**Robotic grinding and polishing cell for tap handles**

**Who needs it**
- Foundries that finish die-cast zinc tap handles by hand. The work is dusty, tiring and uneven.

**What it is**
- One six-axis arm with two abrasive belts and two buffs. Each handle is ground, buffed and set down in a batch.
- Middle-priced: cost matters, but a stopped line costs the customer more.
- 100 cells a year.

**The work**
- Handle: 38 mm diameter, 44 mm high, lever reaching 64 mm from the axis, 0.27 kg.
- Its underside has a cup, 34 mm wide and 18 mm deep. The outside must stay free for finishing.
- Hold it against 250 N of pull and 4 N m of twist, and keep hold if the air fails.
- Batches of at least 10 finished handles.

**The arm**
- 20 kg of tool and work, centred up to 100 mm ahead of the tool flange and 100 mm off its axis.
- Wrist centre reaches at least 1.6 m from the base axis.
- Depth of contact at a wheel repeats within 0.1 mm.
- No loose hose or cable where a wheel can catch it.

**The wheels**
- Surface speed 28 to 40 m/s.
- Standard consumables: 50 mm belts; buffs up to 350 mm with a 32 mm bore.
- Operators trim a running belt with their hands away from the wheels.

**Site**
- Standing area 3.0 × 2.0 m; fixed equipment up to 2.4 m high; 1,500 kg in all.
- 400 V three-phase, 15 kW; air at 6 bar.
- Two 200 mm extraction ducts from above.
- 5 to 40 °C, with abrasive grit and zinc dust everywhere.

**Not included**
- Fence, extractor and control cabinets.

**Open**
- Processes and suppliers.

## Design

**What the brief asks of the machine**

The handle is light, but the arm is rated for 20 kg. With its centre 200 mm ahead of the wrist centre and 100 mm aside, that load gives 20 × 9.81 × 0.224 = 44 N m at the wrist. A stalling spindle motor could peak at 25 N m, and a 300 mm wheel would then drag the handle with 25 / 0.15 = 167 N; with the torque capped at 15 N m it is 15 / 0.15 = 100 N. Grit reaches the outer seals.

**Decisions**

1. **The arm carries the work, not the wheel.** A 3 kW spindle motor alone weighs 24 kg, more than the payload.

2. **Wheels stacked in pairs.** Two belts stand on one side of a frame and two buffs on the other, 472 mm apart in height, with nearly 800 mm between the sides for the arm. Four separate stations, each half this frame's 1,481 mm width, would take 2,960 mm side by side. That fits only along the site's 3 m side, and then wheels and arm, 2,530 mm deep here, overrun the 2 m side.

3. **Hollow frame.** Posts, sills and top rails are 120 × 5 mm square tube, closed into frames and welded to plates. The grinder is still the heaviest item, at about 925 kg, 710 of it plate and tube and 96 motors.

4. **Overhung spindles.** Consumables slide off the free end. Each 25 mm spindle runs in two 6205 bearings. The tension cylinder's peak of 590 N makes about 540 N of belt pull, 75 mm ahead of the front bearing, which bends the spindle with 40 N m, or 26 MPa. One key drives both wheel flanges, so a slipping wheel can't undo the end screw. V-belts drive 1:1 and inverters set the speed.

5. **Tracking from behind the back plate.** Each tension pulley sits on a plate that rocks on two pins. An M8 knob screw 115 mm from the pins tilts it by 1.25 / 115 = 0.6° a turn. A profile rail keeps the pulley's side load off the cylinder's rods.

6. **Gripping from inside.** Outside jaws would cover the surface to be polished. Four collet fingers enter the cup, and a drawn cone spreads them. The 40 mm cylinder gives 750 N. With a cone slope of 0.1 and friction of about 0.11 the fingers press with 750 / 0.21 = 3,570 N. At a friction of 0.17 that holds 610 N, and 10.3 N m at 17 mm radius. A 32 mm cylinder would hold 390 N, of which guide friction may leave 330, and pull and twist together need 343. Pilot check valves trap the air. The gripper leans 35°, which brings the floor of the handle's cup within 3 mm of the last axis and its crown within 18 mm, so J6 turns it nearly on the spot.

7. **Lines through the arm.** Tubes outside the wrist would swing past the wheels. J1, J4 and J6 are therefore hollow; the tool flange has a 50 mm bore. Beyond J4 the wrist leads lie in a four-turn spiral that winds and unwinds. Conduit and air tubes still loop freely at shoulder and elbow, and two thin tubes and a switch lead lie open across the wrist gap and from the flange to the gripper.

8. **Iron below, aluminium above.** Base, turret and lower arm are ductile iron. Elbow, forearm and wrist are A356, because their weight acts on the longest levers. The lower arm stands on one side only; the reducers' own bearings carry it, and its bolt rings slip at 6,460 and 2,250 N m against drive peaks of 3,060 and 1,029.

9. **Reducers to suit each joint.** J1 to J3 use cycloidal reducers with built-in main bearings. J4 uses a right-angle gearhead and a hollow ring gear. J5 and J6 use hypoid pairs, which let both motors lie in the forearm, away from the grit.

10. **J4 backlash is set, not machined in.** The gearhead sits in an eccentric bush, turned with a spanner once both gears are in place. An average of 0.08 mm remains at 90 mm radius. At the handle, 357 mm from the wrist centre, that is 0.3 mm with the wrist bent square, mostly along the wheel's face.

11. **Seals on hard tracks.** The large shaft seals run on steel hardened to at least 55 HRC and ground. A lip of the head cap shields the outermost one.

12. **A tray that may grow.** Twelve acetal nests don't scratch polished zinc. Acetal grows about 0.098 mm per metre and kelvin more than steel: 0.73 mm over the 372 mm between dowels from 20 to 40 °C. One dowel has a round hole, the other a slot with 2 mm of room each way.

**Torque at each joint, at the worst reach**

| Joint | Needed | Rated / peak |
|---|---|---|
| J1 | acceleration only | 980 / 2,450 N m |
| J2 | about 1,235 (440 + 85 kg × 9.81 × 0.79 + 40 kg × 9.81 × 0.35) | 1,225 / 3,060 |
| J3 | about 440 (417 with the load at the flange, and 20 × 9.81 × 0.124 more) | 412 / 1,029 |
| J4 | about 50, with the one-sided wrist | 54 / 160 |
| J5 | about 46, with the head | 50 / 148 |
| J6 | 20 (20 × 9.81 × 0.1) | 30 / 75 |

Link masses are estimates. With the load at the flange, J1's bearing sees under 1,500 N m of tilt; it allows 2,450 in running.

**Making a hundred a year**

- Arm castings: sand cast, with cores where they are hollow, drafted, then milled and bored. Permanent moulds would not pay.
- Shafts, rings and flanges: turned; gears hobbed; seal tracks ground.
- Frame, pedestal and guards: laser-cut plate and sawn tube, welded and painted. Laser-cut edges can cut a hand even under paint, so they are rounded first. The pedestal top is faced after welding.
- Elbow, J4 and forearm covers: printed in PA12, without tools. The large shoulder shroud is moulded in ABS in a simple two-plate tool.
- Bought: servos with brakes, reducers, hypoid and bevel sets, bearings, seals, cylinders, wheels, belts, buffs.

**Assembly and service**

1. Build the grinder frame, then spindles, motors, wheels, tension units, belts and guards.
2. Anchor the pedestal. Join turret, J1 reducer and base on the bench and bolt them down.
3. Add the J2 drive and lower arm.
4. Build head, wrist and forearm on the bench. Fit the J3 and J4 drives to the elbow, screw the forearm to its J4 spindle and close the rear end; set the J4 mesh; bolt the elbow to the arm.
5. Draw in the harness, fill the grease rooms, fit covers and gripper.
6. Cap the inverters' torque before a wheel first runs. Set up the tray, line up the zero marks and teach the points. Base dowels keep those points through a refit.

**Check against the brief**

- Volume, 100 a year: not shown; hours and suppliers' capacity have to be worked out. Middle price: not costed. Few stops: wear lives and spares are still to be settled.
- Grip, 250 N and 4 N m: met by calculation at 6 bar. Both at once need √(250² + 235²) = 343 N of friction. The grip gives 610 N, less guide friction. That would take about 60 N with a 32 mm cylinder; here, with 1.56 times the force on a yoke of 46 mm between its screws instead of 42, it may take 60 × 1.56 × 46 / 42, or about 100 N. About 500 N and 8.5 N m are left. To be tested, and so is the cup's wall under the fingers' 3,570 N.
- Grip without air: check valves fitted; to be tested.
- Outside free: met.
- Batch of 10: met, 12 nests.
- Payload 20 kg: to be tested, since J4 and J5 have under a tenth in hand on estimated masses, which must first be weighed. At full stretch J3 is 7% over its rating and J2 1%, though both stay far under their peaks. Those two ratings are for running at 15 rpm. In the 6.85 s cycle J3 turns 108° and J2 142°, on average under 4 rpm, where the same life allows (15 / 4)^0.3 = 1.49 times as much, or about 610 and 1,820 N m. Their motors hold the load with 440 / 141 = 3.1 of 3.6 N m and 1,235 / 161 = 7.7 of 10. With the 2 kg gripper J3 needs only about 250 N m.
- Reach 1.6 m: met, 150 + 790 + √(250² + 835²) = 1,812 mm.
- Contact depth within 0.1 mm: to be tested; J4's play puts an estimated 0.06 mm along the belt's normal. The other joints' play and growth with heat come on top, 0.019 mm per kelvin in the forearm alone, so a correction for temperature must be worked out.
- No loose lines near wheels: missed at wrist and gripper, where short lengths of two air tubes and a switch lead lie open. A flexible sleeve must enclose the lines across the wrist gap, and a fixed cover those from flange to gripper. The sleeve and the loops at shoulder and elbow are to be tested over full travel.
- Surface speed: met, 33 m/s on the belts at 2,100 rpm, 32 and 35 m/s on new buffs at 1,900. Below 282 mm a buff would fall under 28 m/s, so it must be changed by then.
- Consumables: met, 50 mm belts and buffs of 320 and 350 mm on 32 mm bores. Ducts: the roof has both 200 mm openings; hoods from the open wheels to them aren't in the model yet.
- Trimming from outside: met.
- Floor: met, about 2.53 × 1.78 m. Height: met, 2,178 mm. The arm can stretch above 2.4 m, so the controller must be set to limit it.
- Mass: by estimate 1,350 kg of 1,500; to be weighed before release.
- 400 V and 6 bar: met. 15 kW: to be measured. One loaded wheel and all servos make 3 + 7.2 = 10.2 kW, which leaves 4.8 for losses and idling wheels; four loaded wheels plus the arm would exceed it.
- Grit and 5 to 40 °C: to be tested. Zinc dust can explode, and protection against that is needed before release.

**Trade-offs and open points**

- J2's full peak would tilt J1's bearing with an estimated 3,280 N m, so the controller's ramps keep to the 2,450 that it allows.
- If the lever snagged a 350 mm buff that stalls at the motor's full 25 N m, 25 / 0.175 × 0.064 = 9 N m could turn the handle in the grip and throw it. A 300 mm belt wheel would make it 10.7. All four inverters therefore cap the torque at 15 N m: at most 15 / 0.141 × 0.064 = 6.8 N m, on a buff worn to 282 mm, which the grip's 8.5 holds. The cap doesn't hold back a wheel's own momentum, so a snag at full speed could still throw the handle. That stays open: a screen to catch it must be designed, then tested.
- Beyond about 9 K from the teaching temperature, the farthest nests rely on their lead-ins. A handle still held in the collet can't give way to them, so this isn't settled: the controller must correct the nests' places for temperature.

The model that follows has neither the sleeve nor the cover for the lines, and that holds up its release. Still to be worked out are the sleeve's ends and slack over J5's 280°, and a cover that leaves the tubes their bends and stays clear of the wheels.

design.py (build123d, millimetres) builds the pieces and their assembly, and ends with product, the parts list, where each made piece names the folder of its shop programs. Its other words: bodies: what moves as one, the first standing still; joins: how the copies of a body hold; joints: a tree, each at 0 in the pose drawn; couples: gears, screws, belts and cables; followers: pushed along until they touch; springs: their two ends; cables: drawn only; order: each copy with the way it comes from, and how far; show: about six seconds of the product at work; stands: false if it is held, hung or bolted down; mounted: what a wall, door or bench holds; limbs: a latch, tab or flap that bends as part of its piece; yearly: how many are made in a year; spec: the ratings, loads, sizes and flows of such a product; drives: what moves each axis; tools: tool points with their payload. Part 1 of 5:

FILE: design.py
"""Grinding and polishing cell: a 20 kg hollow-wrist arm with a collet gripper, and its two-belt, two-buff grinder."""

import math
from collections import namedtuple
from functools import cache

from build123d import *


Bolts = namedtuple("Bolts", "d length grip points")  # a screwed joint; grip is what lies between head and tapped face
Ring = namedtuple("Ring", "bore outer width")  # a bearing or a shaft seal
Gear = namedtuple("Gear", "module teeth start end backlash")  # backlash: how much wider each tooth gap is cut
Servo = namedtuple("Servo", "side pilot pilot_h flange body length shaft shaft_l key key_l bolts lead")
Reducer = namedtuple("Reducer", "flange spigot back front output input case_bolts output_bolts")
Junction = namedtuple("Junction", "size bolts flat")


def polar(r, angle):
    return r * math.cos(math.radians(angle)), r * math.sin(math.radians(angle))


def circle(pcd, count, start=0):
    return tuple(polar(pcd / 2, start + 360 * k / count) for k in range(count))


def grid(wide, high):
    return tuple((i * wide / 2, j * high / 2) for i, j in ((1, 1), (-1, 1), (-1, -1), (1, -1)))


def oblong(u0, u1, v0, v1, r):
    return [(u0, v0, r), (u1, v0, r), (u1, v1, r), (u0, v1, r)]


def facing(way, x=0, y=0, z=0):
    """A face at x, y, z whose own z looks along "+x", "-y" and so on."""
    normal = [(1 if way[0] == "+" else -1) * (way[1] == a) for a in "xyz"]
    return Plane((x, y, z), x_dir=(0, 1, 0) if way[1] == "x" else (1, 0, 0), z_dir=tuple(normal)).location


def up(z):
    return Pos(0, 0, z)


def slot_face(pins):
    """The underside of a piece at the second of two dowels; its x lies in line with the first."""
    (u0, v0), (u1, v1) = pins
    return Pos(u1, v1) * Rot(0, 0, math.degrees(math.atan2(v1 - v0, u1 - u0))) * FLIP


FLIP = Rot(180, 0, 0)
PITCH = {3: 0.5, 4: 0.7, 5: 0.8, 6: 1, 8: 1.25, 10: 1.5, 12: 1.75, 16: 2}
CLEARANCE = {3: 3.4, 4: 4.5, 5: 5.5, 6: 6.6, 8: 9, 10: 11, 12: 13.5, 16: 17.5}
HEAD = {3: 5.5, 4: 7, 5: 8.5, 6: 10, 8: 13, 10: 16, 12: 18, 16: 24}  # ISO 4762
SOCKET = {3: 2.5, 4: 3, 5: 4, 6: 5, 8: 6, 10: 8, 12: 10, 16: 14}
PLAY = 0.04  # off the diameter of a spigot that centres a drive
CAP_PLAY = 0.14  # off that of a large cap
PRESS = 0.04  # off a hole that grips a pin or a drawn cup
LEAD = 0.5  # lead-in chamfer
DRAFT = 2
NIP = 0.2  # left beside a clamped bearing ring, so that the screws load the ring
SHIM = 0.2  # nominal; each shim is picked on the bench, by tooth contact and end play
MARK_D, MARK_DEPTH = 3, 2  # two zero marks line up across each joint and give the encoder its turn count
DRAW_UP = 0.5  # a hub stands this far past its shaft, so that the end washer clamps it
CORD, GLAND = 3, 2.4  # O-rings, and the room that squeezes them by a fifth
PORT_D, PORT_BORE, PORT_L = 8, 7, 11  # grease ports, M8 x 1 for DIN 906 plugs: one to fill and one to vent
SHELL = 3  # wall of the covers
TRACK_HRC, SEAL_CONE = 55, 2.5  # a shaft seal's track is hardened and ground, and a cone of this length leads the lips on at 22 degrees

# ---- Axes. Each link has its own frame: x forward, y to the robot's left, z up.
PEDESTAL_H = 400
SHOULDER_X, SHOULDER_Z, ARM_L, ELBOW_RISE, FOREARM_L, FLANGE_X = 150, 525, 790, 250, 835, 100
HEADING = 180  # the base looks toward the grinder
POSE = {"J1": -35.5, "J2": 7.5, "J3": 31.5, "J4": -58, "J5": -97, "J6": -180}
# These are the controller's limits; the hard stops of J1 to J3 stand one to three degrees beyond them.
TRAVEL = {"J1": (-170, 170), "J2": (-100, 160), "J3": (-210, 75), "J4": (-200, 200), "J5": (-140, 140), "J6": (-270, 270)}
BASE = up(PEDESTAL_H) * Rot(0, 0, HEADING)
TURRET = BASE * Rot(0, 0, POSE["J1"])
ARM = TURRET * Pos(SHOULDER_X, 0, SHOULDER_Z) * Rot(0, POSE["J2"], 0)
ELBOW = ARM * up(ARM_L) * Rot(0, POSE["J3"], 0)
FOREARM = ELBOW * up(ELBOW_RISE) * Rot(POSE["J4"], 0, 0)
WRIST = FOREARM * Pos(FOREARM_L, 0, 0) * Rot(0, POSE["J5"], 0)
HAND = WRIST * Rot(POSE["J6"], 0, 0)

# ---- Bought drives
LARGE = Servo(130, 110, 5, 12, 150, 195, 19, 58, 6, 18, Bolts(8, 25, 12, circle(145, 4, 45)), 14)
MEDIUM = Servo(80, 70, 3, 8, 122, 150, 14, 35, 5, 18, Bolts(5, 16, 8, circle(90, 4, 45)), 10)
SMALL = Servo(60, 50, 3, 7, 84, 104, 14, 25, 5, 14, Bolts(5, 12, 7, circle(70, 4, 45)), 8)
# J1's bearings bear a tilt of 2,450 N m in running, which the controller's ramps keep to, and 4,900 in a hard stop; weight and payload give 1,350.
J1_REDUCER = Reducer(250, 199, 24, 46, 176, 76, Bolts(10, 35, 20, circle(233, 14)), Bolts(12, 40, 20, circle(142, 9)))
J2_REDUCER = Reducer(221, 186, 27, 53, 160, 36, Bolts(10, 40, 22, circle(204, 12, 15)), Bolts(10, 40, 24, circle(126, 18)))
J3_REDUCER = Reducer(159, 133, 14, 50, 118, 26, Bolts(6, 30, 16, circle(146, 16, 11.25)), Bolts(10, 40, 22, circle(88, 9)))
# Their screws are class 12.9: M6 at 15 N m, M10 at 73, M12 at 128. The lower arm slips at 6,460 and 2,250 N m, over five times the rated torques.
RATIO = {"J1": 36.75, "J2": 161, "J3": 141, "J4": 15, "J5": 60, "J6": 22}
J4_BEARING, J4_TAIL_BEARING, WRIST_BEARING = Ring(80, 120, 16), Ring(90, 115, 13), Ring(70, 100, 13)
B7203, B6002, B6005, B6205, NEEDLES = Ring(17, 40, 12), Ring(15, 32, 9), Ring(25, 47, 12), Ring(25, 52, 15), Ring(25, 32, 16)
TUBE_SEAL, J4_SEAL, WRIST_SEAL, BORE_SEAL, PINION_SEAL = Ring(50, 72, 8), Ring(90, 110, 8), Ring(75, 90, 8), Ring(55, 63, 5), Ring(15, 26, 7)
JUNCTION = Junction((90, 64, 50), Bolts(5, 12, 3, ((-51, 0), (51, 0))), oblong(-61, 61, -34, 34, 11))
BREAKOUT = Junction((56, 44, 38), Bolts(5, 12, 3, ((-34, 0), (34, 0))), oblong(-44, 44, -24, 24, 11))
ENCODER_LEAD, THIN_LEAD, TUBE_D, CONDUIT_D = 6, 4, 6, 30  # over screen and sheath; the ten leads in the conduit lay up to 26, and its bore is 27
JUNCTION_PORT, PORT_THREAD, CONDUIT_BEND = facing("+y", 0, JUNCTION.size[1] / 2, 30), (32, 1.5, 10), (20, 36)  # the conduit's elbow: its straight and its radius

# ---- Pedestal and base
PEDESTAL_PLATE, PEDESTAL_FOOT, PEDESTAL_TOP, COLUMN, COLUMN_WALL = 20, 520, 380, 250, 8
TOP_T, PEDESTAL_BORE = PEDESTAL_PLATE - 1, 60  # the top is faced after welding
ANCHORS = Bolts(16, 20, PEDESTAL_PLATE, grid(440, 440))
FOOT, FOOT_H, BASE_H, BASE_R, BASE_NECK_R, BASE_WALL, BASE_ROOF = 343, 30, 262, 160, 125, 15, 236
BASE_BORE, BASE_BOLTS = 48, Bolts(16, 45, 27, grid(300, 300))
BASE_PIN, BASE_PINS = (12, 30), ((110, 150), (-110, -150))  # dowels, which keep the taught points through a refit
# One dowel places the base; the other only clocks it, in a blind slot that points at the first
BASE_SLOT, BASE_PIN_DEPTH, BASE_SLOT_FACE = (16, BASE_PIN[0] + PLAY), BASE_PIN[1] / 2 + 2, slot_face(BASE_PINS)
# The turret's lug meets the stop pin just past each end of J1's travel. The pin bears the drive's 15 kN; in a crash it bends, takes up 1.1 kJ by 40 degrees, and is then changed.
STOP_PIN, STOP_PIN_R, STOP_PIN_DEPTH, STOP_PLAY = (30, 120), 160, 55, 0.1
STOP_PIN_FACE, STOP_BOSS = Pos(-STOP_PIN_R, 0, BASE_H), oblong(-194, -100, -35, 35, 30)
STOP_SCREW, STOP_SCREW_WALL, SET_BOLT = STOP_PIN_FACE * facing("-x", -STOP_PIN[0] / 2, 0, -STOP_PIN_DEPTH / 2), 19, Bolts(6, 8, 0, ((0, 0),))
BASE_MARKS = [Pos(-135, 0, BASE_H)]
COLLAR_D, COLLAR_T, TUBE_SEAL_Z = 66, 5, 143  # of the guide tube
BAY_X, BAY_W, BAY_H, BAY_Z, WINDOW_W, WINDOW_H = -215, 220, 204, 110, 180, 120
PANEL, PANEL_W, PANEL_H, PANEL_T = facing("-x", BAY_X, 0, BAY_Z), 196, 148, 3
PANEL_BOLTS, BASE_WINDOW = Bolts(5, 12, PANEL_T, grid(160, 134)), [(*p, 12) for p in grid(WINDOW_W, WINDOW_H)]
# Power and signals have different shells, so that their leads can't be swapped. The power socket's cut-out and holes are those of size 24B.
POWER_AT, POWER_CUT, POWER_BOLTS = (-20, 38), (108, 35), Bolts(4, 8, 5, grid(130, 32))
SOCKET_AT, SOCKET_D, SOCKET_BOLTS = (72, 38), 28, Bolts(3, 6, 3, grid(28, 28))
AIR_INLETS, AIR_INLET_D, EARTH = ((-4, 5), (22, 5)), 12, Bolts(5, 10, 0, ((-28, 6),))
TAG_T, TAG_MOUTH = 1.7, (15.75, 0, 2.5)
TAG_BOLT = Bolts(5, 10, TAG_T, ((0, 0),))
CELL_BOX_AT, CELL_BOX, CELL_BOX_BOLTS = (0, -28), (142, 38, 70), Bolts(3, 6, 3, ((-77, 0), (77, 0)))
BOARD, BOARD_BOLTS, STANDOFF_H = (100, 60, 1.6), Bolts(3, 6, 1.6, grid(92, 52)), 80
TRUNKS = [(20, 6, -7), (12, 3, 12), (TUBE_D, -12, -7), (TUBE_D, -14, 3)]  # power, signals and two air tubes: diameter, and place in the guide tube
BOARD_PLUGS = {"cells": (-34, -20), "encoders": (34, -20)}

# ---- Turret and J1
J1_Z, DECK_Z, DECK_T, DECK_R, DRUM_R, GEAR_ROOM_R = 304, 410, 22, 168, 132, 94
J1_FACE = facing("-z", z=J1_Z)
J1_FOOT = facing("-z", z=J1_Z - J1_REDUCER.front)
CENTRE_GEAR, J1_PINION = Gear(2, 81, 0, 20, 0.05), Gear(2, 21, 0, 22, 0.05)
J1_BEARING_ANGLE, J1_PAD_Z, J1_GEAR_Z, PINION_ROOM = 102, 413, 356, (60, 72)
J1_MOTOR_AT = polar(CENTRE_GEAR.module * (CENTRE_GEAR.teeth + J1_PINION.teeth) / 2, J1_BEARING_ANGLE)
J1_PAD = facing("+z", *J1_MOTOR_AT, J1_PAD_Z)
CENTRE_GEAR_BOLTS, PINION_BOLT = Bolts(5, 25, 16, circle(64, 6)), Bolts(6, 12, 2, ((0, 0),))
CHEEK_OUT, CHEEK_IN, CHEEK_R = -112, -62, 117
J2_FACE, J2_PAD = facing("-y", SHOULDER_X, CHEEK_OUT, SHOULDER_Z), facing("+y", SHOULDER_X, CHEEK_IN, SHOULDER_Z)
RIB_T, RIB = 24, [(-10, 34, 1), (130, 34, 1), (113, 128, 40), (84, 168, 20), (-5, 164, 1)]
NOSE = [(10, CHEEK_OUT - 8, 12), (286, CHEEK_OUT - 8, 12), (272, 52, 12), (10, 52, 12)]
J1_LUG = [(x, side * y, 5) for side in (-1, 1) for x, y in ((DRUM_R - 20, 30), (STOP_PIN_R - 14, 11), (STOP_PIN_R + 14, 11))[::-side]]  # flared at its root, so that the pin gives first
J2_LUGS = [(oblong(165, 216, -158, -100, 6), 362, DECK_Z - 2), (oblong(-28, 18, -156, -116, 8), DECK_Z - 14, 427)]  # the bumper lands on them, forward and backward: outline, foot and top
DECK_FLAT = -162  # clears the bumper's pad
TURRET_MARKS = [facing("-x", 3 - DRUM_R, 0, J1_Z + 6), facing("+x", SHOULDER_X + CHEEK_R, CHEEK_OUT + 8, SHOULDER_Z)]
TURRET_JUNCTION = facing("+z", -88, -45, DECK_Z - 2) * Rot(0, 0, 90)
TURRET_EARTH = Pos(-140, 18, DECK_Z - 2) * Rot(0, 0, -90)
# Two clips lead the conduit round the drum, inside the lower arm's sweep, and out under the shoulder, where the arm never comes
CONDUIT_ELBOW, DRUM_CLIP = TURRET_JUNCTION * JUNCTION_PORT * Rot(0, 0, 140), facing("-y", 0, 5 - DRUM_R, 330) * Rot(0, 0, -90)
CLIP_SPOT, CLIP_SPOT_D = DRUM_CLIP * Pos(-19, 0), 56
STRAP_BOSS, STRAP_FACE, STRAP_L = oblong(146, 178, -152, -96, 8), facing("-z", 162, -124, 338), 110
STRAP, STRAP_BOLTS = oblong(-12, 12, -22, STRAP_L + 12, 5), Bolts(6, 16, 6, ((0, -12), (0, 12)))
STRAP_CLIP = Pos(0, STRAP_L, STRAP_BOLTS.grip) * Rot(0, 0, -20)
EYE = facing("+z", SHOULDER_X + 10, -98, SHOULDER_Z + CHEEK_R - 2)
EYE_BOLT = Bolts(8, 13, 0, ((0, 0),))  # it lifts the turret with its drives, not the whole arm
SHROUD_RIM = (-84, [(280, 372, 20), (275, 648, 116), (55, 656, 300), (-44, 592, 50), (-110, 372, 20)])
SHROUD_END = (215, [(248, 358, 20), (243, 634, 100), (0, 706, 400), (-158, 668, 60), (-240, 372, 20)])
FRONT_FOOT, FRONT_TOP, FRONT_END, _ = (Vector(x, y, z) for y, corners in (SHROUD_RIM, SHROUD_END) for x, z, _ in corners[:2])
FRONT_OUT = (FRONT_END - FRONT_FOOT).cross(FRONT_TOP - FRONT_FOOT)
SHROUD_FACE = Plane(FRONT_FOOT, x_dir=(FRONT_TOP - FRONT_FOOT).cross(FRONT_OUT), z_dir=FRONT_OUT).offset(-SHELL).location  # the front wall lies on the turret's rib
SHROUD_BOLTS = Bolts(6, 16, SHELL, ((66, 148), (92, 113)))
STAY_D, STAY_L, STAY_SLANT, STAY_FOOT = 20, 240, 31, Pos(-99, 124, DECK_Z - 2) * Rot(0, 0, -138)
STAY_TOP, STAY_FOOT_BOLT, STAY_TOP_BOLT = up(STAY_L) * Rot(0, STAY_SLANT, 0), Bolts(8, 30, DECK_T - 2, ((0, 0),)), Bolts(6, 12, 5.6, ((0, 0),))
SHROUD_CROWN = ((85, -450, 540), 650)
SHROUD_CUT = [(-600, 1325, 1), (-36, 500, 14), (84, 474, 300), (170, 471, 6), (212, 426, 16), (600, 532, 1), (600, 0, 1), (-600, 0, 1)]
SHROUD_LIE = Rot(22, 0, 0) * Pos(-70, -60, -560)  # as it lies in its mould

# ---- Lower arm. It leans in toward the elbow; it is drawn with its flat inner face on y = 0.
ARM_LEAN = 6
ARM_LIE = Pos(0, -197, 0) * Rot(-ARM_LEAN, 0, 0)
ARM_OUTLINE = [(-58, 900, 84), (-257, 460, 1120), (-118, -96, 120), (36, -106, 98), (108, -40, 96), (92, 56, 100), (36, 135, 260), (-55, 454, 860), (40, 730, 40), (96, 772, 80), (74, 880, 80)]
ARM_RIDGE, ARM_THICK, ARM_WALL, ARM_EDGE = 32, (94, 58), 9, (7, 16)
J2_OUTPUT_Y, J3_Y = CHEEK_OUT - J2_REDUCER.front, -42
J3_OUTPUT_Y = J3_Y - J3_REDUCER.front
Hub = namedtuple("Hub", "face reducer recess boss_r root_r pocket_r mouth")
ARM_HUBS = [Hub(ARM_LIE.inverse() * facing("-y", 0, J2_OUTPUT_Y, 0), J2_REDUCER, 14, 88, 102, 74, 112), Hub(ARM_LIE.inverse() * facing("-y", 0, J3_OUTPUT_Y, ARM_L), J3_REDUCER, 14, 72, 88, 56, 70)]
CORE_HOLE, CORE_HOLE_D = (-75, 615), 54
CABLE_PADS, PAD_H, PAD_HOLES = [(-139, 546, 13), (-148, 344, -7)], 10, Bolts(6, 8, 0, ((0, -25), (0, 25)))
BUMPER_AT, SPARE_STOP, STOP_PAD = (-41, 172), (-86, 149), [(-7, 160, 14), (-30, 204, 18), (-112, 160, 8), (-93, 122, 8)]
# The bumper's spigot takes the blow off its screw. Its sleeve cushions the drive's 17.5 kN, and from 32 kN its soft steel core bends
BUMPER_SEAT, BUMPER_CORE, BUFFER, BUMPER_BOLT = (36, 20), 28, Ring(27, 46, 36), Bolts(10, 60, 46, ((0, 0),))
STOP_LUG, STOP_LUG_H = [(x, ARM_L + 7 + z, 4) for x, z in (polar(80, 226), polar(112, 226), polar(112, 244), polar(80, 244))], 36
ARM_MARKS = [ARM_HUBS[0].face * facing("+x", ARM_HUBS[0].boss_r + 1, 0, -7), ARM_HUBS[1].face * facing("+y", 0, ARM_HUBS[1].boss_r + 1, -7)]
CLIP_BOLT, CLIP_LUGS = Bolts(6, 12, 2, ((0, 0),)), [(-132, -89, 220), (-100, -66, 715)]
CLIP_EYE, CLIP_TURNS = (-27, 0, CONDUIT_D / 2 + 2.5), (10, -18)

# ---- Elbow and J4
ELBOW_SIDE, ELBOW_BACK, ELBOW_WALL, ELBOW_DRAFT, HUB_R, HUB_Y, WAIST_R, WAIST_Y = 74, -56, 10, 1.5, 92, -72, 81, -36
J3_FACE, J3_PAD = facing("-y", y=J3_Y), facing("+y", y=-10)
J3_STOP, J3_STOP_Y = [(*polar(r, a), corner) for r, a, corner in ((88, -40, 5), (112, -40, 5), (126, -12.5, 112), (112, 15, 5), (88, 15, 5), (99, -12.5, 88))], -99  # its ends meet the lower arm's lug
ELBOW_MARKS = [Pos(0, HUB_Y + 7, HUB_R)]
NECK = [(30, -72, 120), (165, 0, 200), (262, 140, 120), (262, 300, 20), (132, 300, 14), (128, 122, 24)]
ELBOW_NEAR, ELBOW_FAR = [(-90, -70, 62), *NECK, (-90, 112, 30)], [(-20, -70, 14), *NECK, (-20, 84, 14)]
J3_BAY = [(-58, -48, 14), (50, -48, 30), (118, 16, 30), (100, 62, 40), (30, 86, 60), (0, 80, 40), (-58, 42, 20)]
NECK_ROOM = [(136, 0, 6), (182, 66, 20), (200, 72, 20), (252, 148, 8), (244, 160, 6), (212, 160, 8), (204, 132, 8), (136, 132, 8)]
BELLY_ANGLE = 125
BELLY = Pos(208, 4, 62) * Rot(0, BELLY_ANGLE, 0)  # the harness enters here
ELBOW_JUNCTION = BELLY * Pos(38, 0, -6) * Rot(0, 0, 90)
BELLY_WINDOW, SIDE_WINDOW = oblong(-62, 4, -40, 40, 16), oblong(153, 196, 98, 130, 8)
J4_TAIL, J4_WALL, J4_NOSE, BARREL_R, GEAR_CASE_D, GEAR_CASE_END, THROAT_D = 120, 200, 264, 108, 188, 189, 108
J4_AXIS, J4_SEALS_X = facing("+x", z=ELBOW_RISE), (146.5, 264.5)
BARREL = [(0, J4_TAIL), (BARREL_R, J4_TAIL), (BARREL_R, J4_WALL), (86, 228), (77, J4_NOSE), (0, J4_NOSE)]
J4_GEAR, J4_PINION, J4_PINION_DIP = Gear(2, 90, 170, 186, 0.04), Gear(2, 22, 0, 17, 0.04), 12  # the pinion's teeth end clear of the tail cup
# The gearhead sits in an eccentric bush, whose tab stands out beside it for a 10 mm spanner: 20 degrees each way are 0.1 of backlash.
# It is set to 0.05 at the tightest tooth, of which a casing 25 K colder takes 0.02. The run-out of the cut teeth makes it 0.08 on average, or 3 arcmin
BUSH_THROW, BUSH_D, BUSH_L, BUSH_COLLAR, BUSH_TAB, BUSH_CORD, BUSH_GROOVE = 0.4, 56, 11, (58, 3), (38, 10), 1.5, (53.6, -8.5, -6.5)
BUSH_BORE, TAB_WINDOW = Pos(*polar(BUSH_THROW, 90 - J4_PINION_DIP)), oblong(5, 55, -18, 18, 11)
J4_PINION_AT = polar(J4_GEAR.module * (J4_GEAR.teeth + J4_PINION.teeth) / 2, -J4_PINION_DIP)
J4_PAD, EAR_X, EAR_R = J4_AXIS * Pos(*J4_PINION_AT, J4_WALL), 160, 32
BUSH_SEAT = J4_PAD * BUSH_BORE.inverse()
GEARHEAD_BOLTS, GEARHEAD_L, GEARHEAD_SIDE = Bolts(5, 16, 6, SMALL.bolts.points), 60, 62
GEARHEAD_TAPS = GEARHEAD_BOLTS._replace(length=GEARHEAD_BOLTS.length + 1)  # one runs through into the gear case; thread locker seals it
GEARHEAD_SHAFT, GEARHEAD_KEY, PINION_HUB = 20, 6, 7  # 92 MPa on the key at J4's peak
GEARHEAD_INPUT = Pos(0, -42, 31) * Rot(90, 0, 0)
TAIL_BOLTS, NOSE_BOLTS, GUIDE_BOLTS = Bolts(5, 25, 12, circle(202, 8, 22.5)), Bolts(5, 20, 9, circle(132, 8, 22.5)), Bolts(4, 8, 4, circle(82, 4, 45))
SPINDLE_BOLTS, HARNESS_X, HARNESS_SLANT = Bolts(6, 100, 86, circle(66, 10)), 134, 0.4
HARNESS_SLOT, J3_LEAD_D = oblong(-17, 17, -11.5, 11.5, 7), 28  # both pass a motor plug
RELIEF_D, RELIEF_END, RELIEF_CONE = 190, 150, 3  # the cup's O-ring passes the harness slot untouched, and is then led into its bore
HARNESS_FACE = facing("-y", 0, -GEAR_CASE_D / 2, HARNESS_X)
HARNESS_D = 20  # of the bundle that goes through J4
HARNESS_EYE, HARNESS_CLIP = (-20, 0, HARNESS_D / 2 + 1.6), facing("-z", 20, -70, 146)  # on the floor of the tail cup
ELBOW_COVER_RIM = (ELBOW_SIDE, [(-75, -57, 34), (56, -57, 110), (142, 24, 34), (100, 82, 120), (20, 98, 200), (-75, 96, 20)])
ELBOW_COVER_END = (150, [(-68, -52, 30), (50, -52, 100), (128, 14, 30), (70, 66, 110), (0, 88, 190), (-68, 86, 16)])
ELBOW_COVER_CROWN = ((-15, -300, 10), 447)
ELBOW_FACE = facing("+y", y=ELBOW_SIDE)  # on it, the second coordinate runs down
ELBOW_EARTH = ELBOW_FACE * Pos(178, -146) * Rot(0, 0, 90)
ELBOW_COVER_BOLTS, ELBOW_TAB = Bolts(5, 16, 7, ((14, -102), (60, -94), (-79, -60), (3, 74), (27, 74))), oblong(-14, 44, -86, -54, 8)
ELBOW_SEAM = oblong(70, 150, -60, 100, 1)  # a rebate runs round this much of the cover's rim
ELBOW_TOP = Pos(ELBOW_NEAR[-1][0], 0, ELBOW_NEAR[-1][1]) * Rot(0, -math.degrees(math.atan2(NECK[-1][1] - ELBOW_NEAR[-1][1], NECK[-1][0] - ELBOW_NEAR[-1][0])), 0) * Rot(-ELBOW_DRAFT, 0, 0)
HOSE_POST, HOSE_POST_H, HOSE_EYE = ELBOW_TOP * Pos(70, 20) * Rot(0, 0, 90), 25, (-16, 0, 8)
J4_COVER = [(ELBOW_SIDE, [(128, 108, 6), (130, 260, 6), (190, 308, 6), (272, 266, 6), (272, 100, 6), (256, 69, 6), (160, 72, 6)]),
            (126, [(138, 104, 6), (140, 256, 6), (190, 290, 6), (270, 264, 6), (269, 100, 6), (256, 70, 6), (168, 73, 6)]),
            (152, [(164, 100, 6), (158, 232, 6), (192, 268, 6), (267, 250, 6), (264, 108, 6), (244, 76, 6), (190, 76, 6)])]
J4_COVER_BOLTS, J4_SCALLOPS = Bolts(5, 50, 40, ((144, -142), (218, -279), (180, -86))), (180, -65, 100)
J4_FACET = Plane(Pos(0, J4_COVER[-1][0], 138) * Rot(-97, 0, 0))  # the crown falls away below a crease

# ---- Forearm: sections as (x, tube radius, half height, reach of the cover)
FOREARM_ROWS = [(282, 60, 72, 106), (310, 63, 77, 124), (360, 63, 78, 133), (405, 61, 78, 135), (450, 59, 77, 135), (495, 57.5, 76, 135), (540, 56, 75, 135), (585, 55, 74, 135), (630, 54, 73, 135)]
FOREARM_START, FOREARM_END, FOREARM_WALL, SEAM_Y, SPINDLE_END, HOSE_BORE = FOREARM_ROWS[0][0], FOREARM_ROWS[-1][0], 7, 96, 286, 52
MOTOR_WALL, MOTOR_BAY_X, MOTOR_BAY_Y, MOTOR_BAY_Z, WALL_TOP = 572, 325, 44, 62, 127
SCOOP = [(540, -80, 1), (572, 22, 36), (660, 36, 1), (660, -80, 1)]  # the tube's slanted mouth
FOREARM_PADS = [(oblong(462, 516, 18, 92, 5), 79, ((490, 32), (494, 80))), (oblong(588, 626, 50, 92, 5), 75, ((608, 84),)), (oblong(290, 326, 30, 80, 5), 79, ((304, 56),))]
FOREARM_COVER_BOLTS, FOREARM_SCALLOPS = Bolts(4, 16, 8, tuple((x, z) for x in (392, 505, 600) for z in (-67.5, 67.5))), (-90, 90) * 3
LINER_BORE, LINER_ENDS, LINER_COLLAR, LINER_SEAT = 46, (192, 313), 55, SPINDLE_END - 3  # it keeps the leads off the steel and the screw heads; the forearm shuts its collar in
# In front of the bore the wrist's leads lie in a loose spiral, which J4 winds and unwinds: 1 to 1.3 m between clip and grommet, or 150 to 200 degrees a metre
SPIRAL_END, SPIRAL_Y, SPIRAL_R, SPIRAL_PITCH, SPIRAL_TURNS = 418, -10, 30, 17, 4
LEAD_HOLE = facing("+y", SPIRAL_END, MOTOR_BAY_Y + 1, SPIRAL_R)
FOREARM_EARTH = facing("+y", 350, MOTOR_BAY_Y, 42)
COIL_X, COIL_Y, COIL_R, COIL_PITCH, COIL_TURNS, UNION_L = 540, -8, 27, 14, 6, 30
UNIONS = [[(430, COIL_Y, -10 * side), (690, 11 - 7 * side, -COIL_R)] for side in (1, -1)]  # before and after each coiled air tube
WRIST_DRIVES = [(94, 30.5), (96, -30.5)]  # y and z of the J5 and J6 pinions
WRIST_MOTOR_BOLTS = Bolts(5, 80, FOREARM_END - MOTOR_WALL + SMALL.flange, SMALL.bolts.points)
BEAM_BOLTS = Bolts(8, 75, FOREARM_END - MOTOR_WALL, ((55, -42), (55, 0), (55, 42)))
BEAM_TOP_BOLT, SUNK_HEAD = Bolts(6, 70, FOREARM_END - MOTOR_WALL, ((110, 0),)), 13.44  # countersunk under the motors, so that the wrist stays fast without them
SINK_D, SINK_FACE = 14, facing("-x", MOTOR_WALL) * Pos(*BEAM_TOP_BOLT.points[0])
DRIVER_HOLE, DRIVER_HOLES = 9.5, [*BEAM_BOLTS.points, *[(y + u, v - z) for y, z in WRIST_DRIVES for u, v in SMALL.bolts.points if u < 0]]  # behind the screws that lie under the seam
COVER_END, FOAM_W, FOAM_T, FOAM_GAP, GASKET_T = 12, 10, 3, 2, 0.5  # the cover's front wall, and the strip and gasket that it squeezes
LEAD_HOLE_D, LEAD_WAYS = 32, [(SMALL.lead, -5, -1), (ENCODER_LEAD, -4, 8), (SMALL.lead, 5, -1), (ENCODER_LEAD, 4, 8), (THIN_LEAD, -2, -9)]  # diameter and place of J5's and J6's leads and the earth wire
BEAM_ROOT = facing("-x", FOREARM_END)

# ---- Wrist
BEAM_IN, BEAM_OUT, BEAM_PARTING, J5_SEAT, GEAR_ROOM_D = 56, 120, 96, 65, 120
# From the beam's root: a preloaded pair takes each pinion's thrust, and needles 35 behind the mesh its side load; it gives 0.06 at 148 N m.
PAIR_START, NEEDLE_FLOOR, LOCK_NUT_H = 6, 146, 5
PAIR_END = PAIR_START + 2 * B7203.width
# The drawn cup slides down a wider way and is pressed in for its own width only. A puller gets behind its lip.
NEEDLE_START, NEEDLE_WAY, PINION_WAY = NEEDLE_FLOOR - NEEDLES.width - 1, 33, (29, 178)
BEVEL_MODULE, BEVEL_TEETH, BEVEL_FACE = 2, (20, 46), 11  # 280 MPa at the root under 75 N m
J6_RING_Y, CROSS_BEARING_Y = 98, 113
CROSS_END = CROSS_BEARING_Y + B6002.width + LOCK_NUT_H
BEAM_OUTLINE = [(600, -70, 16), (720, -60, 300), (842, -82, 90), (912, -40, 70), (912, 40, 70), (842, 82, 90), (720, 60, 300), (600, 70, 16)]
BEAM_PLAN = [(590, 30, 1), (645, 36, 60), (712, 58, 120), (930, 58, 1), (930, 117, 1), (725, 117, 200), (660, 130, 200), (590, 131, 1)]
BEAM_DIMPLES, BEAM_FLAT_D = [(oblong(668, 748, -38, 38, 14), 72), (oblong(644, 700, -48, 48, 14), 46)], 132  # outline and floor
LID = [(-112, -34, 38), (0, -79, 70), (72, -41, 66), (72, 41, 66), (0, 79, 70), (-112, 34, 38)]
# The lid carries the cross shaft's outer bearing: it lies metal on metal on two dowels, and an O-ring on its spigot keeps the grease in.
LID_T, LID_SPIGOT, LID_DOWELS, LID_DOWEL_OUT = 9.5, 7, circle(133, 2, 90), 6
LID_CORD, LID_GROOVE, LID_CONE = 2, (116.8, -5.2, -2.4), (GEAR_ROOM_D + 1.2, 1.5)
LID_BOLTS = Bolts(4, 12, 5, (*circle(130, 6)[:3], *circle(130, 6)[4:], (-102, 0)))
J5_AXIS = facing("+y", FOREARM_L)
CLAMP_BOLTS, J5_GEAR_BOLTS, TRUNNION_END = Bolts(5, 16, 7, circle(110, 10, 18)), Bolts(5, 16, 5, circle(58.5, 8, 22.5)), 80
# The J5 ring's web lies on the trunnion shim, which is picked 0.05 under the measured gap: the lip clamps the bearing with 17 kN, and the trunnion takes the rest of the screws' pull.
BEVEL_BEARING_END = TRUNNION_END - 1  # it lies under a nose of the J5 ring, between two shims that are picked with the ring screwed down
BEVEL_BEARING_Y = BEVEL_BEARING_END - B6005.width
HEAD_SECTION = [(55, -33, 8), (55, 33, 8), (28, 64, 8), (-28, 64, 8), (-60, 30, 8), (-62, 0, 2), (-60, -30, 8), (-28, -64, 8), (28, -64, 8)]
HEAD_END, J6_SEAT, BEVEL_ROOM_D, BOSS_Y, CAP_T, WRIST_BORE = 82, 67, 95, 31.5, 11, 50
CAP_BOLTS = Bolts(4, 16, 6.5, tuple(polar(56.5, a) for a in range(0, 360, 30) if a % 180))
SHIELD_D, SHIELD_T = WRIST_SEAL.bore + 1, 2  # a lip of the cap keeps the grit off the flange's seal
FLANGE_SEAL_X = HEAD_END + NIP + CAP_T - SHIELD_T - WRIST_SEAL.width
FLANGE_BOLTS, TOOL_BOLTS, TOOL_DOWEL = Bolts(4, 40, 32, circle(61, 6, 30)), Bolts(5, 16, 8, circle(61, 6)), polar(30.5, 15)
DOWEL_D, DOWEL_L, CAP_SPIGOT, COVER_CHAMFER, RETAINER_D = 4, 16, 2 + NIP, 1.5, 54
GEAR_FLOOR, GEAR_DOWELS = J5_SEAT + WRIST_BEARING.width - NIP, circle(58.5, 2)
# The trunnion alone centres the J5 ring. Its screws, class 12.9 at 8 N m, carry the torque by friction; the dowels clock it and hold it in a crash.
DOWEL_SLIP_D = DOWEL_D + 0.1  # a dowel's hole in a piece that a spigot centres
# One dowel places the lid; the other only clocks it, in a blind slot that points at the first
LID_SLOT, LID_SLOT_DEPTH, LID_SLOT_FACE = (6, DOWEL_D + PLAY), LID_DOWEL_OUT + 1, FLIP * Pos(*LID_DOWELS[1]) * Rot(0, 0, 90)
LID_FLAT, LID_PORTS = oblong(-120, 90, -90, 90, 11), [(Pos(0, v, LID_T), 20) for v in (-52, 52)]
NOSE_MARKS, FOREARM_MARKS = [facing("-x", -73, 0, J4_NOSE + 4)], [facing("-y", FOREARM_START + 6, -60.5)]
BEAM_MARKS, HEAD_MARKS = [Pos(FOREARM_L, 72, 75)], [Pos(0, 50, 45)]
CAP_MARKS, FLANGE_MARKS = [Pos(-52, 0, CAP_T)], [facing("-x", -WRIST_SEAL.bore / 2, 0, FLANGE_X - 3.5)]

# ---- Gripper
ADAPTER_L, BRACKET_ANGLE, BRACKET_W, GRIP_PLATE_T, CYLINDER_Z, BARREL_Z, GRIP_STROKE = 45, 35, 50, 14, 54, 100, 2
GRIP = Pos(FLANGE_X + 78, 0, 0) * Rot(0, BRACKET_ANGLE, 0) * facing("+x")  # z along the barrel, y along the plate
BRACKET_BOLTS, GRIP_PLATE_BOLTS = Bolts(6, 20, 11, ((-15, 0), (15, 0))), Bolts(6, 16, 7, ((0, -10), (0, 12)))
BRACKET, BRACKET_PILOT, BARREL_PILOT, YOKE = oblong(-BRACKET_W / 2, BRACKET_W / 2, -20, 20, 2), 12, 20, oblong(-12, 12, CYLINDER_Z - 12, BARREL_Z + 12, 10)
CYLINDER_SIDE, CYLINDER_L, CYLINDER_BOLTS, BARREL_BOLTS = 52, 40, Bolts(5, 50, 40, grid(40, 40)), Bolts(4, 20, GRIP_PLATE_T, circle(28, 4, 45))
BARREL_L, COLLET_D, SLIT_W, SLIT_L, YOKE_Z, YOKE_T, YOKE_BOLT = 134, 33.7, 1.5, 76, -8, 10, Bolts(8, 20, 10, ((0, CYLINDER_Z), (0, BARREL_Z)))
CUP_D, CONE_D, CONE_Z, ROD_D = 34, 29, BARREL_L - 10, 16  # the cone tapers 1 in 5
SAW_D, SAW_OUT, SAW_END = 63, 43.5, BARREL_L - SLIT_L + 12  # each slit runs out in the arc of its saw
GRIP_DRAW, FINGER_BEND = 1.1, 0.13  # so far the cone is drawn in, and so many degrees the fingers bend, until they bear on the cup
ADAPTER_DOWEL, PLATE_DOWELS = (0, 14), ((19, 17), (-19, -17))
PLATE_SLOT_DEPTH, PLATE_SLOT_FACE = DOWEL_L / 2 + 1, slot_face(PLATE_DOWELS)  # the plate's second dowel stands in a blind slot like the lid's

# ---- Turned pieces: half sections as (diameter, z) or (diameter, z, chamfer)
GUIDE_TUBE = [(44, -COLLAR_T, 1), (COLLAR_D - PLAY, -COLLAR_T, LEAD), (COLLAR_D - PLAY, -GLAND), (57, -GLAND), (57, 0), (TUBE_SEAL.bore, 0), (TUBE_SEAL.bore, 152), (TUBE_SEAL.bore - 2, 152 + SEAL_CONE), (44, 152 + SEAL_CONE, 1)]
CENTRE_GEAR_BLANK = [(53, 4), (J1_REDUCER.input, 4), (J1_REDUCER.input, 0, LEAD), (166, 0), (166, 20), (53, 20, LEAD)]
J1_PINION_BLANK = [(LARGE.shaft, 0, LEAD), (46, 0), (46, 22), (LARGE.shaft, 22, LEAD)]
J4_PINION_BLANK = [(GEARHEAD_SHAFT, -PINION_HUB, LEAD), (36, -PINION_HUB, LEAD), (36, 0), (48, 0), (48, J4_PINION.end), (27, J4_PINION.end, LEAD), (27, 11 + DRAW_UP), (GEARHEAD_SHAFT, 11 + DRAW_UP)]
BUSH_BLANK = [(SMALL.pilot - 4, -BUSH_L), (BUSH_D - PLAY, -BUSH_L, LEAD), (BUSH_D - PLAY, -BUSH_COLLAR[1]), (2 * BUSH_TAB[0] + 2, -BUSH_COLLAR[1]), (2 * BUSH_TAB[0] + 2, 0), (SMALL.pilot - 4, 0)]
STOP_PIN_BLANK = [(0, 0), (STOP_PIN[0] - STOP_PLAY, 0, 1), (STOP_PIN[0] - STOP_PLAY, STOP_PIN[1], 2), (0, STOP_PIN[1])]
BUMPER = [(11, -BUMPER_SEAT[1]), (BUMPER_SEAT[0] - STOP_PLAY, -BUMPER_SEAT[1], 1), (BUMPER_SEAT[0] - STOP_PLAY, 0, LEAD), (BUMPER_CORE, 0), (BUMPER_CORE, BUFFER.width, 1), (18, BUFFER.width, LEAD), (18, 26), (11, 26)]
J4_GEAR_BLANK = [(78, 146 - SEAL_CONE, 2), (88, 146 - SEAL_CONE), (90, 146), (90, 168.5), (96, 168.5), (96, 170), (184, 170), (184, 186), (92, 186), (92, 246, LEAD), (80, 246, LEAD), (80, 240 - NIP), (HOSE_BORE, 240 - NIP), (HOSE_BORE, 200, 1), (78, 200)]
J4_SPINDLE = [(HOSE_BORE, 240, LEAD), (80, 240, LEAD), (80, 262), (88, 262), (90, 262 + SEAL_CONE), (90, SPINDLE_END, LEAD), (LINER_COLLAR, SPINDLE_END), (LINER_COLLAR, LINER_SEAT), (HOSE_BORE, LINER_SEAT)]
BORE_LINER = [(LINER_BORE, LINER_ENDS[0], 2), (HOSE_BORE - NIP, LINER_ENDS[0]), (HOSE_BORE - NIP, LINER_SEAT), (LINER_COLLAR - NIP, LINER_SEAT), (LINER_COLLAR - NIP, SPINDLE_END - NIP), (HOSE_BORE - NIP, SPINDLE_END - NIP), (HOSE_BORE - NIP, LINER_ENDS[1]), (LINER_BORE, LINER_ENDS[1], 2)]
J4_NOSE_CAP = [(106, 262), (120 - PLAY, 262, LEAD), (120 - PLAY, J4_NOSE + NIP), (146, J4_NOSE + NIP), (146, 273, 1), (110, 273, LEAD), (110, J4_SEALS_X[1]), (106, J4_SEALS_X[1])]
TAIL_GROOVE, TAIL_SEAT = (183.2, 156, 160), J4_TAIL_BEARING.outer - 0.04
J4_TAIL_CUP = [(178, 114, LEAD), (216, 114, LEAD), (216, J4_TAIL), (GEAR_CASE_D - CAP_PLAY, J4_TAIL), (GEAR_CASE_D - CAP_PLAY, 168, 1), (TAIL_SEAT, 168, LEAD), (TAIL_SEAT, 155), (110, 155), (110, 146, LEAD), (178, 146)]
REAR_RING = [(68, 117), (110, 117), (180, 108), (216, 108, 1), (216, 114), (178 - CAP_PLAY, 114), (178 - CAP_PLAY, 122, LEAD), (68, 122, LEAD)]
HOSE_GUIDE = [(54, 109, 2), (72, 109, 1), (72, 113), (96, 113, 1), (96, 117), (67.9, 117), (67.9, 122, LEAD), (54, 122, 2)]
RETAINER = [(PINION_SEAL.outer, -10, LEAD), (RETAINER_D - PLAY, -10, LEAD), (RETAINER_D - PLAY, 3 - NIP, LEAD), (B7203.outer - PLAY, 3 - NIP), (B7203.outer - PLAY, PAIR_START - SHIM, 0.3), (32, PAIR_START - SHIM), (32, -1), (PINION_SEAL.outer, -1)]

CLAMP_RING = [(90, 0), (GEAR_ROOM_D - CAP_PLAY, 0, LEAD), (GEAR_ROOM_D - CAP_PLAY, CLAMP_BOLTS.grip), (101, CLAMP_BOLTS.grip), (101, 3), (90, 3)]
SEAL_SLEEVE = [(WRIST_BEARING.bore - PLAY, BEAM_IN - 1, LEAD), (WRIST_SEAL.bore, BEAM_IN - 1), (WRIST_SEAL.bore, J5_SEAT - SEAL_CONE), (WRIST_SEAL.bore - 2, J5_SEAT), (WRIST_BEARING.bore - PLAY, J5_SEAT)]
COUPLING = [(SMALL.shaft, 0, LEAD), (26, 0, LEAD), (26, 41, LEAD), (SMALL.shaft, 41, LEAD)]
FLANGE = [(WRIST_BORE, 63, LEAD), (70, 63, LEAD), (70, 80), (73, 80), (75, 80 + SEAL_CONE), (75, FLANGE_X, LEAD), (WRIST_BORE, FLANGE_X, LEAD)]
ADAPTER = [(30, -3, 1), (WRIST_BORE - PLAY, -3, LEAD), (WRIST_BORE - PLAY, 0), (75, 0), (75, 8, LEAD), (44, 8), (44, ADAPTER_L, LEAD), (12 - PLAY, ADAPTER_L), (12 - PLAY, ADAPTER_L + 3, LEAD), (0, ADAPTER_L + 3), (0, 28), (30, 28)]
COLLET = [(ROD_D, -3), (BARREL_PILOT - PLAY, -3, LEAD), (BARREL_PILOT - PLAY, 0), (37, 0, LEAD), (37, 14, 1), (COLLET_D, 14), (COLLET_D, BARREL_L, LEAD), (CONE_D + 2, BARREL_L), (CONE_D, CONE_Z), (CONE_D, 56), (ROD_D, 56)]
ROD_START, ROD_END, ROD_HOLLOW = YOKE_Z - GRIP_PLATE_T, CONE_Z + 7.5, (12.5, 70)
DRAW_ROD = [(0, ROD_START), (ROD_D - 0.06, ROD_START, 0.3), (ROD_D - 0.06, CONE_Z), (CONE_D, CONE_Z), (CONE_D + 1.2, CONE_Z + 6), (CONE_D + 1.2, ROD_END, LEAD), (0, ROD_END)]

# ---- Grinder. Its two sides are alike: belts on the far one, buffs on the near one.
# Wheels and abrasive belts run open; the cell's fence and dust ducts are left out
SPINDLE_X, SPINDLE_Z, SPINDLE_PITCH, DRIVE_Y = -1282, 1351, 472, (705, -620)
SIDES = [facing("-y", SPINDLE_X, DRIVE_Y[0], SPINDLE_Z), facing("+y", SPINDLE_X, DRIVE_Y[1], SPINDLE_Z)]  # z runs from the guard toward the wheels
MOTOR_PITCH, PULLEY_DATUM, V_BELT_L = 252, 100, 1600  # motors and V-belts
MOTOR_X = -math.sqrt(((V_BELT_L - math.pi * PULLEY_DATUM) / 2) ** 2 - ((SPINDLE_PITCH - MOTOR_PITCH) / 2) ** 2)
SPINDLES_AT, MOTORS_AT = [(0, k * SPINDLE_PITCH / 2) for k in (1, -1)], [(MOTOR_X, k * MOTOR_PITCH / 2) for k in (1, -1)]
GUARD_BACK, GUARD_FRONT, GUARD_HALF, GUARD_R, GUARD_DEPTH, GUARD_T, DRIVE_PLATE_T = -850, 112, 340, 100, 60, 2, 12
RIM_GAP = 0.04
GUARD = oblong(GUARD_BACK, GUARD_FRONT, -GUARD_HALF, GUARD_HALF, GUARD_R)
GUARD_BOLTS = Bolts(10, 16, GUARD_T, ((-100, -95), (-100, 95), (-770, -250), (-770, 250)))
HOUSING_BOLTS, MOTOR_BOLTS, END_BOLT = Bolts(8, 20, 10, circle(110, 4, 45)), Bolts(8, 25, DRIVE_PLATE_T, circle(130, 4, 45)), Bolts(10, 30, 16, ((0, 0),))
MOTOR_PLATE, MOTOR_WINDOW, MOTOR_SLIDE = [(*p, 10) for p in grid(200, 200)], [(*p, 6) for p in grid(156, 116)], 20  # the plate slides this far each way to tension its belt
SLIDE_BOLTS, WASHER_T = Bolts(10, 25, DRIVE_PLATE_T + 2, grid(170, 170)), 2
PULLEY_BOLT, PULLEY_D, PULLEY_Z, V_BELT_Z, WHEEL_Z, WHEEL_WEB, SPINDLE_KEY = END_BOLT._replace(length=20, grip=6), PULLEY_DATUM + 6, (-40, 0), -26, 215, 30, 8
SPINDLE_KEYS = [(-34, -8), (188, 238)]  # the long one drives both flanges, so a slipping wheel can't undo the end screw
WHEEL_BORE, SLEEVE_Z, END_TAP = 32, 225, END_BOLT._replace(length=END_BOLT.length + 7)  # the outer flange follows a settling buff by 7
SLEEVE_SLOT = oblong(6, 23, -(SPINDLE_KEY + PLAY) / 2, (SPINDLE_KEY + PLAY) / 2, 3.5)
HOUSING_END, BEARING_CAP_BOLTS, WAVE_ROOM = 177, Bolts(5, 16, 8, circle(70, 4)), 2
POST, POST_WALL, POST_H, POSTS_X, FLOOR_T = 120, 5, 2046, (-1425, -2120), 10
POSTS_Y, POST_TOP = [(side * up(DRIVE_PLATE_T + POST / 2)).position.Y for side in SIDES], FLOOR_T + POST_H
# Sills and top rails close each pair of posts into a frame, and each post has an anchor on both of its outer sides
FRAME_X, FRAME_Y = (POSTS_X[1] - POST / 2, POSTS_X[0] + POST / 2), (POSTS_Y[1] - POST / 2, POSTS_Y[0] + POST / 2)
FOOT_RIM, ANCHOR_OUT = 90, 50
FLOOR_PLATE = oblong(FRAME_X[0] - FOOT_RIM, FRAME_X[1] + FOOT_RIM, FRAME_Y[0] - FOOT_RIM, FRAME_Y[1] + FOOT_RIM, 20)
FLOOR_ANCHORS = [(x, y) for x in POSTS_X for y in (FRAME_Y[0] - ANCHOR_OUT, FRAME_Y[1] + ANCHOR_OUT)] + [(x, y) for x in (FRAME_X[0] - ANCHOR_OUT, FRAME_X[1] + ANCHOR_OUT) for y in POSTS_Y]
CLADDING, DUCT_D, DUCTS_AT, GROMMET_D = 2, 200, [(-1870, 380), (-1870, -300)], 20
MOTOR_LEADS = [(-290, SPINDLE_Z + z) for _, z in MOTORS_AT]  # through the rear panel
FLOOR_JUNCTION = facing("+z", FRAME_X[0] - ANCHOR_OUT, -120, FLOOR_T) * Rot(0, 0, 90)
FLOOR_EARTH = FLOOR_JUNCTION * Pos(-110, 14)
BACK_PLATE_T, TABLE_Z, TABLE_Y, PANEL_SHEET = 10, 556, 280, 4
BACK_PLATE_Y = DRIVE_Y[0] - DRIVE_PLATE_T - POST - BACK_PLATE_T
BACK_FACE = facing("-y", y=BACK_PLATE_Y)
BACK_PLATE = oblong(FRAME_X[0], -1370, TABLE_Z, POST_TOP, 3)
IDLER_ARM, IDLER_ARM_BOLTS = [(-285, -65, 3), (58, -65, 55), (58, 65, 55), (-285, 65, 3)], Bolts(10, 30, 20, tuple((u - 250, v) for u, v in grid(36, 70)))
IDLERS_AT, TENSIONERS_AT, IDLER_D, CONTACT_D, BELT_W, BELT_T, WHEEL_W = [(-1259, 1966), (-1282, 768)], [(-1970, 1836), (-1987, 972)], 190, 300, 50, 1, 55
IDLER_ARM_HOLES = ((-250, 0), (-210, 0))
BELT_Z = BACK_PLATE_Y - DRIVE_Y[0] + WHEEL_Z  # from the back plate to the wheels
TENSIONER_BOLTS, TENSIONER_BODY, TENSION_STROKE = Bolts(8, 20, 10, ((270, -42), (270, 42), (450, -42), (450, 42))), (250, 470), (-15, 25)  # out as a belt stretches, in to change it
# A size 20 profile rail takes the pulley's 23 N m off the piston rods
RAIL_L, CARRIAGE_H, CARRIER_T, ROD_Z = 160, 30, 12, 54
CARRIER_TOP = CARRIAGE_H + CARRIER_T
RAIL_BOLTS, CARRIAGE_BOLTS, ROD_BOLTS = Bolts(5, 16, 9, ((-60, 0), (0, 0), (60, 0))), Bolts(5, 16, CARRIER_T, grid(36, 32)), Bolts(6, 25, 17, ((62, -34), (62, 34)))
# The tracking plate hangs on two pins, and a spring holds it on the tip of a knob's screw, which tilts it 0.6 degrees a turn.
# Knob and lock nut stand behind the back plate, above the upper belt and below the lower, so that a running belt is trimmed from outside
TRACKING_GAP, TRACKING_HALF, TRACKING_TILT, KNOB_Y, KNOB_STUD, LOCK_SLEEVE = 8, 26, 1, 115, (8, 100), Ring(8.4, 13, 44)
SPRING_Y, SPRING, SPRING_SEAT = -60, Ring(8, 16, 20), 16.5
SPRING_SINK, TRACKING_Z = (SPRING.width - TRACKING_GAP) / 2, CARRIER_TOP + TRACKING_GAP
KNOB_SLOTS = [(x + sum(TENSION_STROKE) / 2, z + side * KNOB_Y) for (x, z), side in zip(TENSIONERS_AT, (1, -1))]
PIVOT_PIN, PIVOT_HOLE_D, PIVOT_LUG = (6, 24), 5.97, (12, 44, TRACKING_GAP + CARRIER_T)
LUG_BOLTS, LUGS_AT = Bolts(6, 30, PIVOT_LUG[2], ((0, -14), (0, 14))), circle(2 * (TRACKING_HALF + NIP) + PIVOT_LUG[0], 2)
PIVOT_FACES = [Rot(0, 0, turn) * facing("+x", TRACKING_HALF, 0, CARRIER_T / 2) for turn in (0, 180)]
LUG_EYE, LUG_EYE_D = facing("+x", PIVOT_LUG[0] / 2, 0, TRACKING_GAP + CARRIER_T / 2), 6.05
TRACKING_PLATE = [(side * x, y, r) for side in (1, -1) for x, y, r in ((14, SPRING_Y - 14, 10), (TRACKING_HALF, -26, 20), (TRACKING_HALF, 26, 20), (11, KNOB_Y + 12, 10))[::side]]
CARRIER = [(x, side * y, r) for side in (1, -1) for x, y, r in ((76, 46, 20), (11, KNOB_Y + 12, 10), (-11, KNOB_Y + 12, 10), (-45, 25, 20))[::side]]
VALVE_AT, VALVE_BOLTS = (475, -95), Bolts(6, 12, 3, ((18, -28), (18, 28)))
REGULATOR_AT, REGULATOR_BOLTS = (-1565, 1375), Bolts(5, 12, 3, ((-30, 0), (30, 0)))
REGULATOR_FEED = (REGULATOR_AT[0] - 70, REGULATOR_AT[1])
PARTITION, PARTITION_WINDOW, PARTITION_Y = oblong(FRAME_X[0], -1672, TABLE_Z, POST_TOP, 3), oblong(-2080, -1802, 1100, 1980, 5), 315
APRON = [(-2180, TABLE_Z, 2), (-1395, TABLE_Z, 2), (-1395, 700, 60), (-2180, 700, 2)]
APRON_BOLTS, APRON_CLEAT, TABLE_RAIL = Bolts(10, 16, PANEL_SHEET, ((0, 22), (0, 78))), oblong(-20, 20, 0, 100, 2), (80, 4)
CLEATS_AT = [(APRON[0][0] + 35, TABLE_Z), (APRON[1][0] - 35, TABLE_Z)]
# The cap clamps the front bearing; the rear one floats, and a wave washer preloads the pair.
HOUSING = [(B6205.outer, 0, LEAD), (70, 0, LEAD), (70, 12), (130, 12), (130, 22, 1), (90, 22), (90, HOUSING_END, 1.5), (B6205.outer, HOUSING_END, LEAD), (B6205.outer, 160), (44, 160), (44, B6205.width + WAVE_ROOM), (B6205.outer, B6205.width + WAVE_ROOM)]
BEARING_CAP = [(45, 175), (B6205.outer - PLAY, 175, LEAD), (B6205.outer - PLAY, HOUSING_END + NIP), (86, HOUSING_END + NIP), (86, HOUSING_END + BEARING_CAP_BOLTS.grip, 1), (45, HOUSING_END + BEARING_CAP_BOLTS.grip, LEAD)]  # a narrow gap round the flange's hub keeps the grit out
HOUSING_THREAD = (90, 2, 38)
HUB_NOSE = 7  # a hub's end face is this much wider than its bore: it bears on a 6205's inner ring and clears its seal
SPINDLE = [(0, PULLEY_Z[0] + 1), (25, PULLEY_Z[0] + 1, LEAD), (25, 15), (31, 15), (31, 160), (25, 160), (25, 242, LEAD), (0, 242)]
INNER_FLANGE = [(25, 175, LEAD), (B6205.bore + HUB_NOSE, 175), (44, 179), (44, 205), (135, 205, 2), (135, WHEEL_Z), (25, WHEEL_Z, LEAD)]
OUTER_FLANGE = [(25 + PLAY, SLEEVE_Z, LEAD), (WHEEL_BORE - PLAY, SLEEVE_Z, LEAD), (WHEEL_BORE - PLAY, WHEEL_Z + WHEEL_WEB), (135, WHEEL_Z + WHEEL_WEB), (135, 256, 2), (11, 256), (11, 250), (25 + PLAY, 250)]

# ---- Loading tray: a bare nest plate on one column
TRAY_AT, TRAY, TRAY_TOP = (-360, -735), (480, 520, 30), 1000
NESTS, NEST_D, NEST_DEPTH, LEVER_SLOT = [(x, y) for y in (30, -65, -160) for x in range(-90, 91, 60)], 38.5, 16, [(-6.5, 0, 6), (-6.5, -34, 20), (-13, -69, 6), (13, -69, 6), (6.5, -34, 20), (6.5, 0, 6)]
TRAY_BOLTS, SLEEVE_D = Bolts(16, 30, 14, BASE_BOLTS.points), 22
SLEEVE_L, TRAY_HOLES = 11, {14: ((-215, -195), (60, -244)), 6.6: ((-185, -195), (-60, -240))}
TRAY_PINS = [(-v, u) for u, v in BASE_PINS[::-1]]  # its stand is turned a quarter, so that the dowels miss the nests
# The acetal grows away from the dowel beside the nests: the other dowel stands in a slot, and sleeves and washers have room all round
TRAY_PIN_D, SLEEVE_HOLE_D, WASHER_HOLE_D = BASE_PIN[0] + 0.1, 25, 34
TRAY_SLOT, TRAY_SLOT_FACE = (BASE_SLOT[0], TRAY_PIN_D), slot_face(TRAY_PINS)
NEST_LEAD = 4  # depth of the 30 degree lead-in round each nest and slot
NEST_FLARE = NEST_LEAD * math.tan(math.radians(30))
HANDLE_D, HANDLE_H, HANDLE_CUP, LEVER_L = 38, 44, 18, 64


# ---- Features that many pieces share


def outline(corners, inset=0, axis="z", at=0):
    """A closed wire through corners (u, v, radius), moved in by inset, across an axis. Radii shrink where they have no room."""
    spot = {"x": lambda p: Vector(at, p.X, p.Y), "y": lambda p: Vector(p.X, at, p.Y), "z": lambda p: Vector(p.X, p.Y, at)}[axis]
    points, n = [Vector(u, v) for u, v, _ in corners], len(corners)
    sides = [points[(k + 1) % n] - points[k] for k in range(n)]
    turns = [math.atan2(sides[k - 1].cross(sides[k]).Z, sides[k - 1].dot(sides[k])) for k in range(n)]
    wanted = [c[2] * math.tan(abs(t) / 2) for c, t in zip(corners, turns)]
    room = [min(1, (sides[k].length - 1) / (wanted[k] + wanted[(k + 1) % n])) for k in range(n)]
    arcs = []
    for k, turn in enumerate(turns):
        a, b, half = sides[k - 1].normalized(), sides[k].normalized(), abs(turn) / 2
        inward, shift = (b - a).normalized(), inset * math.copysign(1, turn * sum(turns))
        r, tip = max(corners[k][2] * min(room[k - 1], room[k]) - shift, 0.5), points[k] + inward * (shift / math.cos(half))
        arcs.append([spot(p) for p in (tip - a * (r * math.tan(half)), tip + inward * (r / math.cos(half) - r), tip + b * (r * math.tan(half)))])
    return Wire([e for k, arc in enumerate(arcs) for e in (Edge.make_three_point_arc(*arc), Edge.make_line(arc[2], arcs[(k + 1) % n][0]))])


def lofted(axis, rows, ruled=True):
    """A solid through rows (place on the axis, corners, inset)."""
    return Solid.make_loft([outline(corners, inset, axis, at) for at, corners, inset in rows], ruled)


def prism(axis, corners, start, end, inset=0):
    return Solid.extrude(Face(outline(corners, inset, axis, start)), Vector(*[(end - start) * (axis == a) for a in "xyz"]))


def drafted(axis, corners, parting, *ends, inset=0, edge=0, draft=DRAFT):
    """A cast block: widest at the parting, drawn in toward one or two ends, whose edges are rounded."""
    solid = lofted(axis, [(at, corners, inset + abs(at - parting) * math.tan(math.radians(draft))) for at in sorted((parting, *ends))])
    rims = [e for e in solid.edges() for end in ends if all(abs(tuple(e @ t)["xyz".index(axis)] - end) < 1e-3 for t in (0, 1))]
    return solid.fillet(edge, rims) if edge else solid


def chamfered(section):
    """The points (radius, z) of a half section, with its chamfers cut."""
    points, out = [Vector(p[0] / 2, p[1]) for p in section], []
    for k, p in enumerate(points):
        out += [p + (q - p).normalized() * section[k][2] for q in (points[k - 1], points[(k + 1) % len(points)])] if len(section[k]) > 2 else [p]
    return [(p.X, p.Y) for p in out]
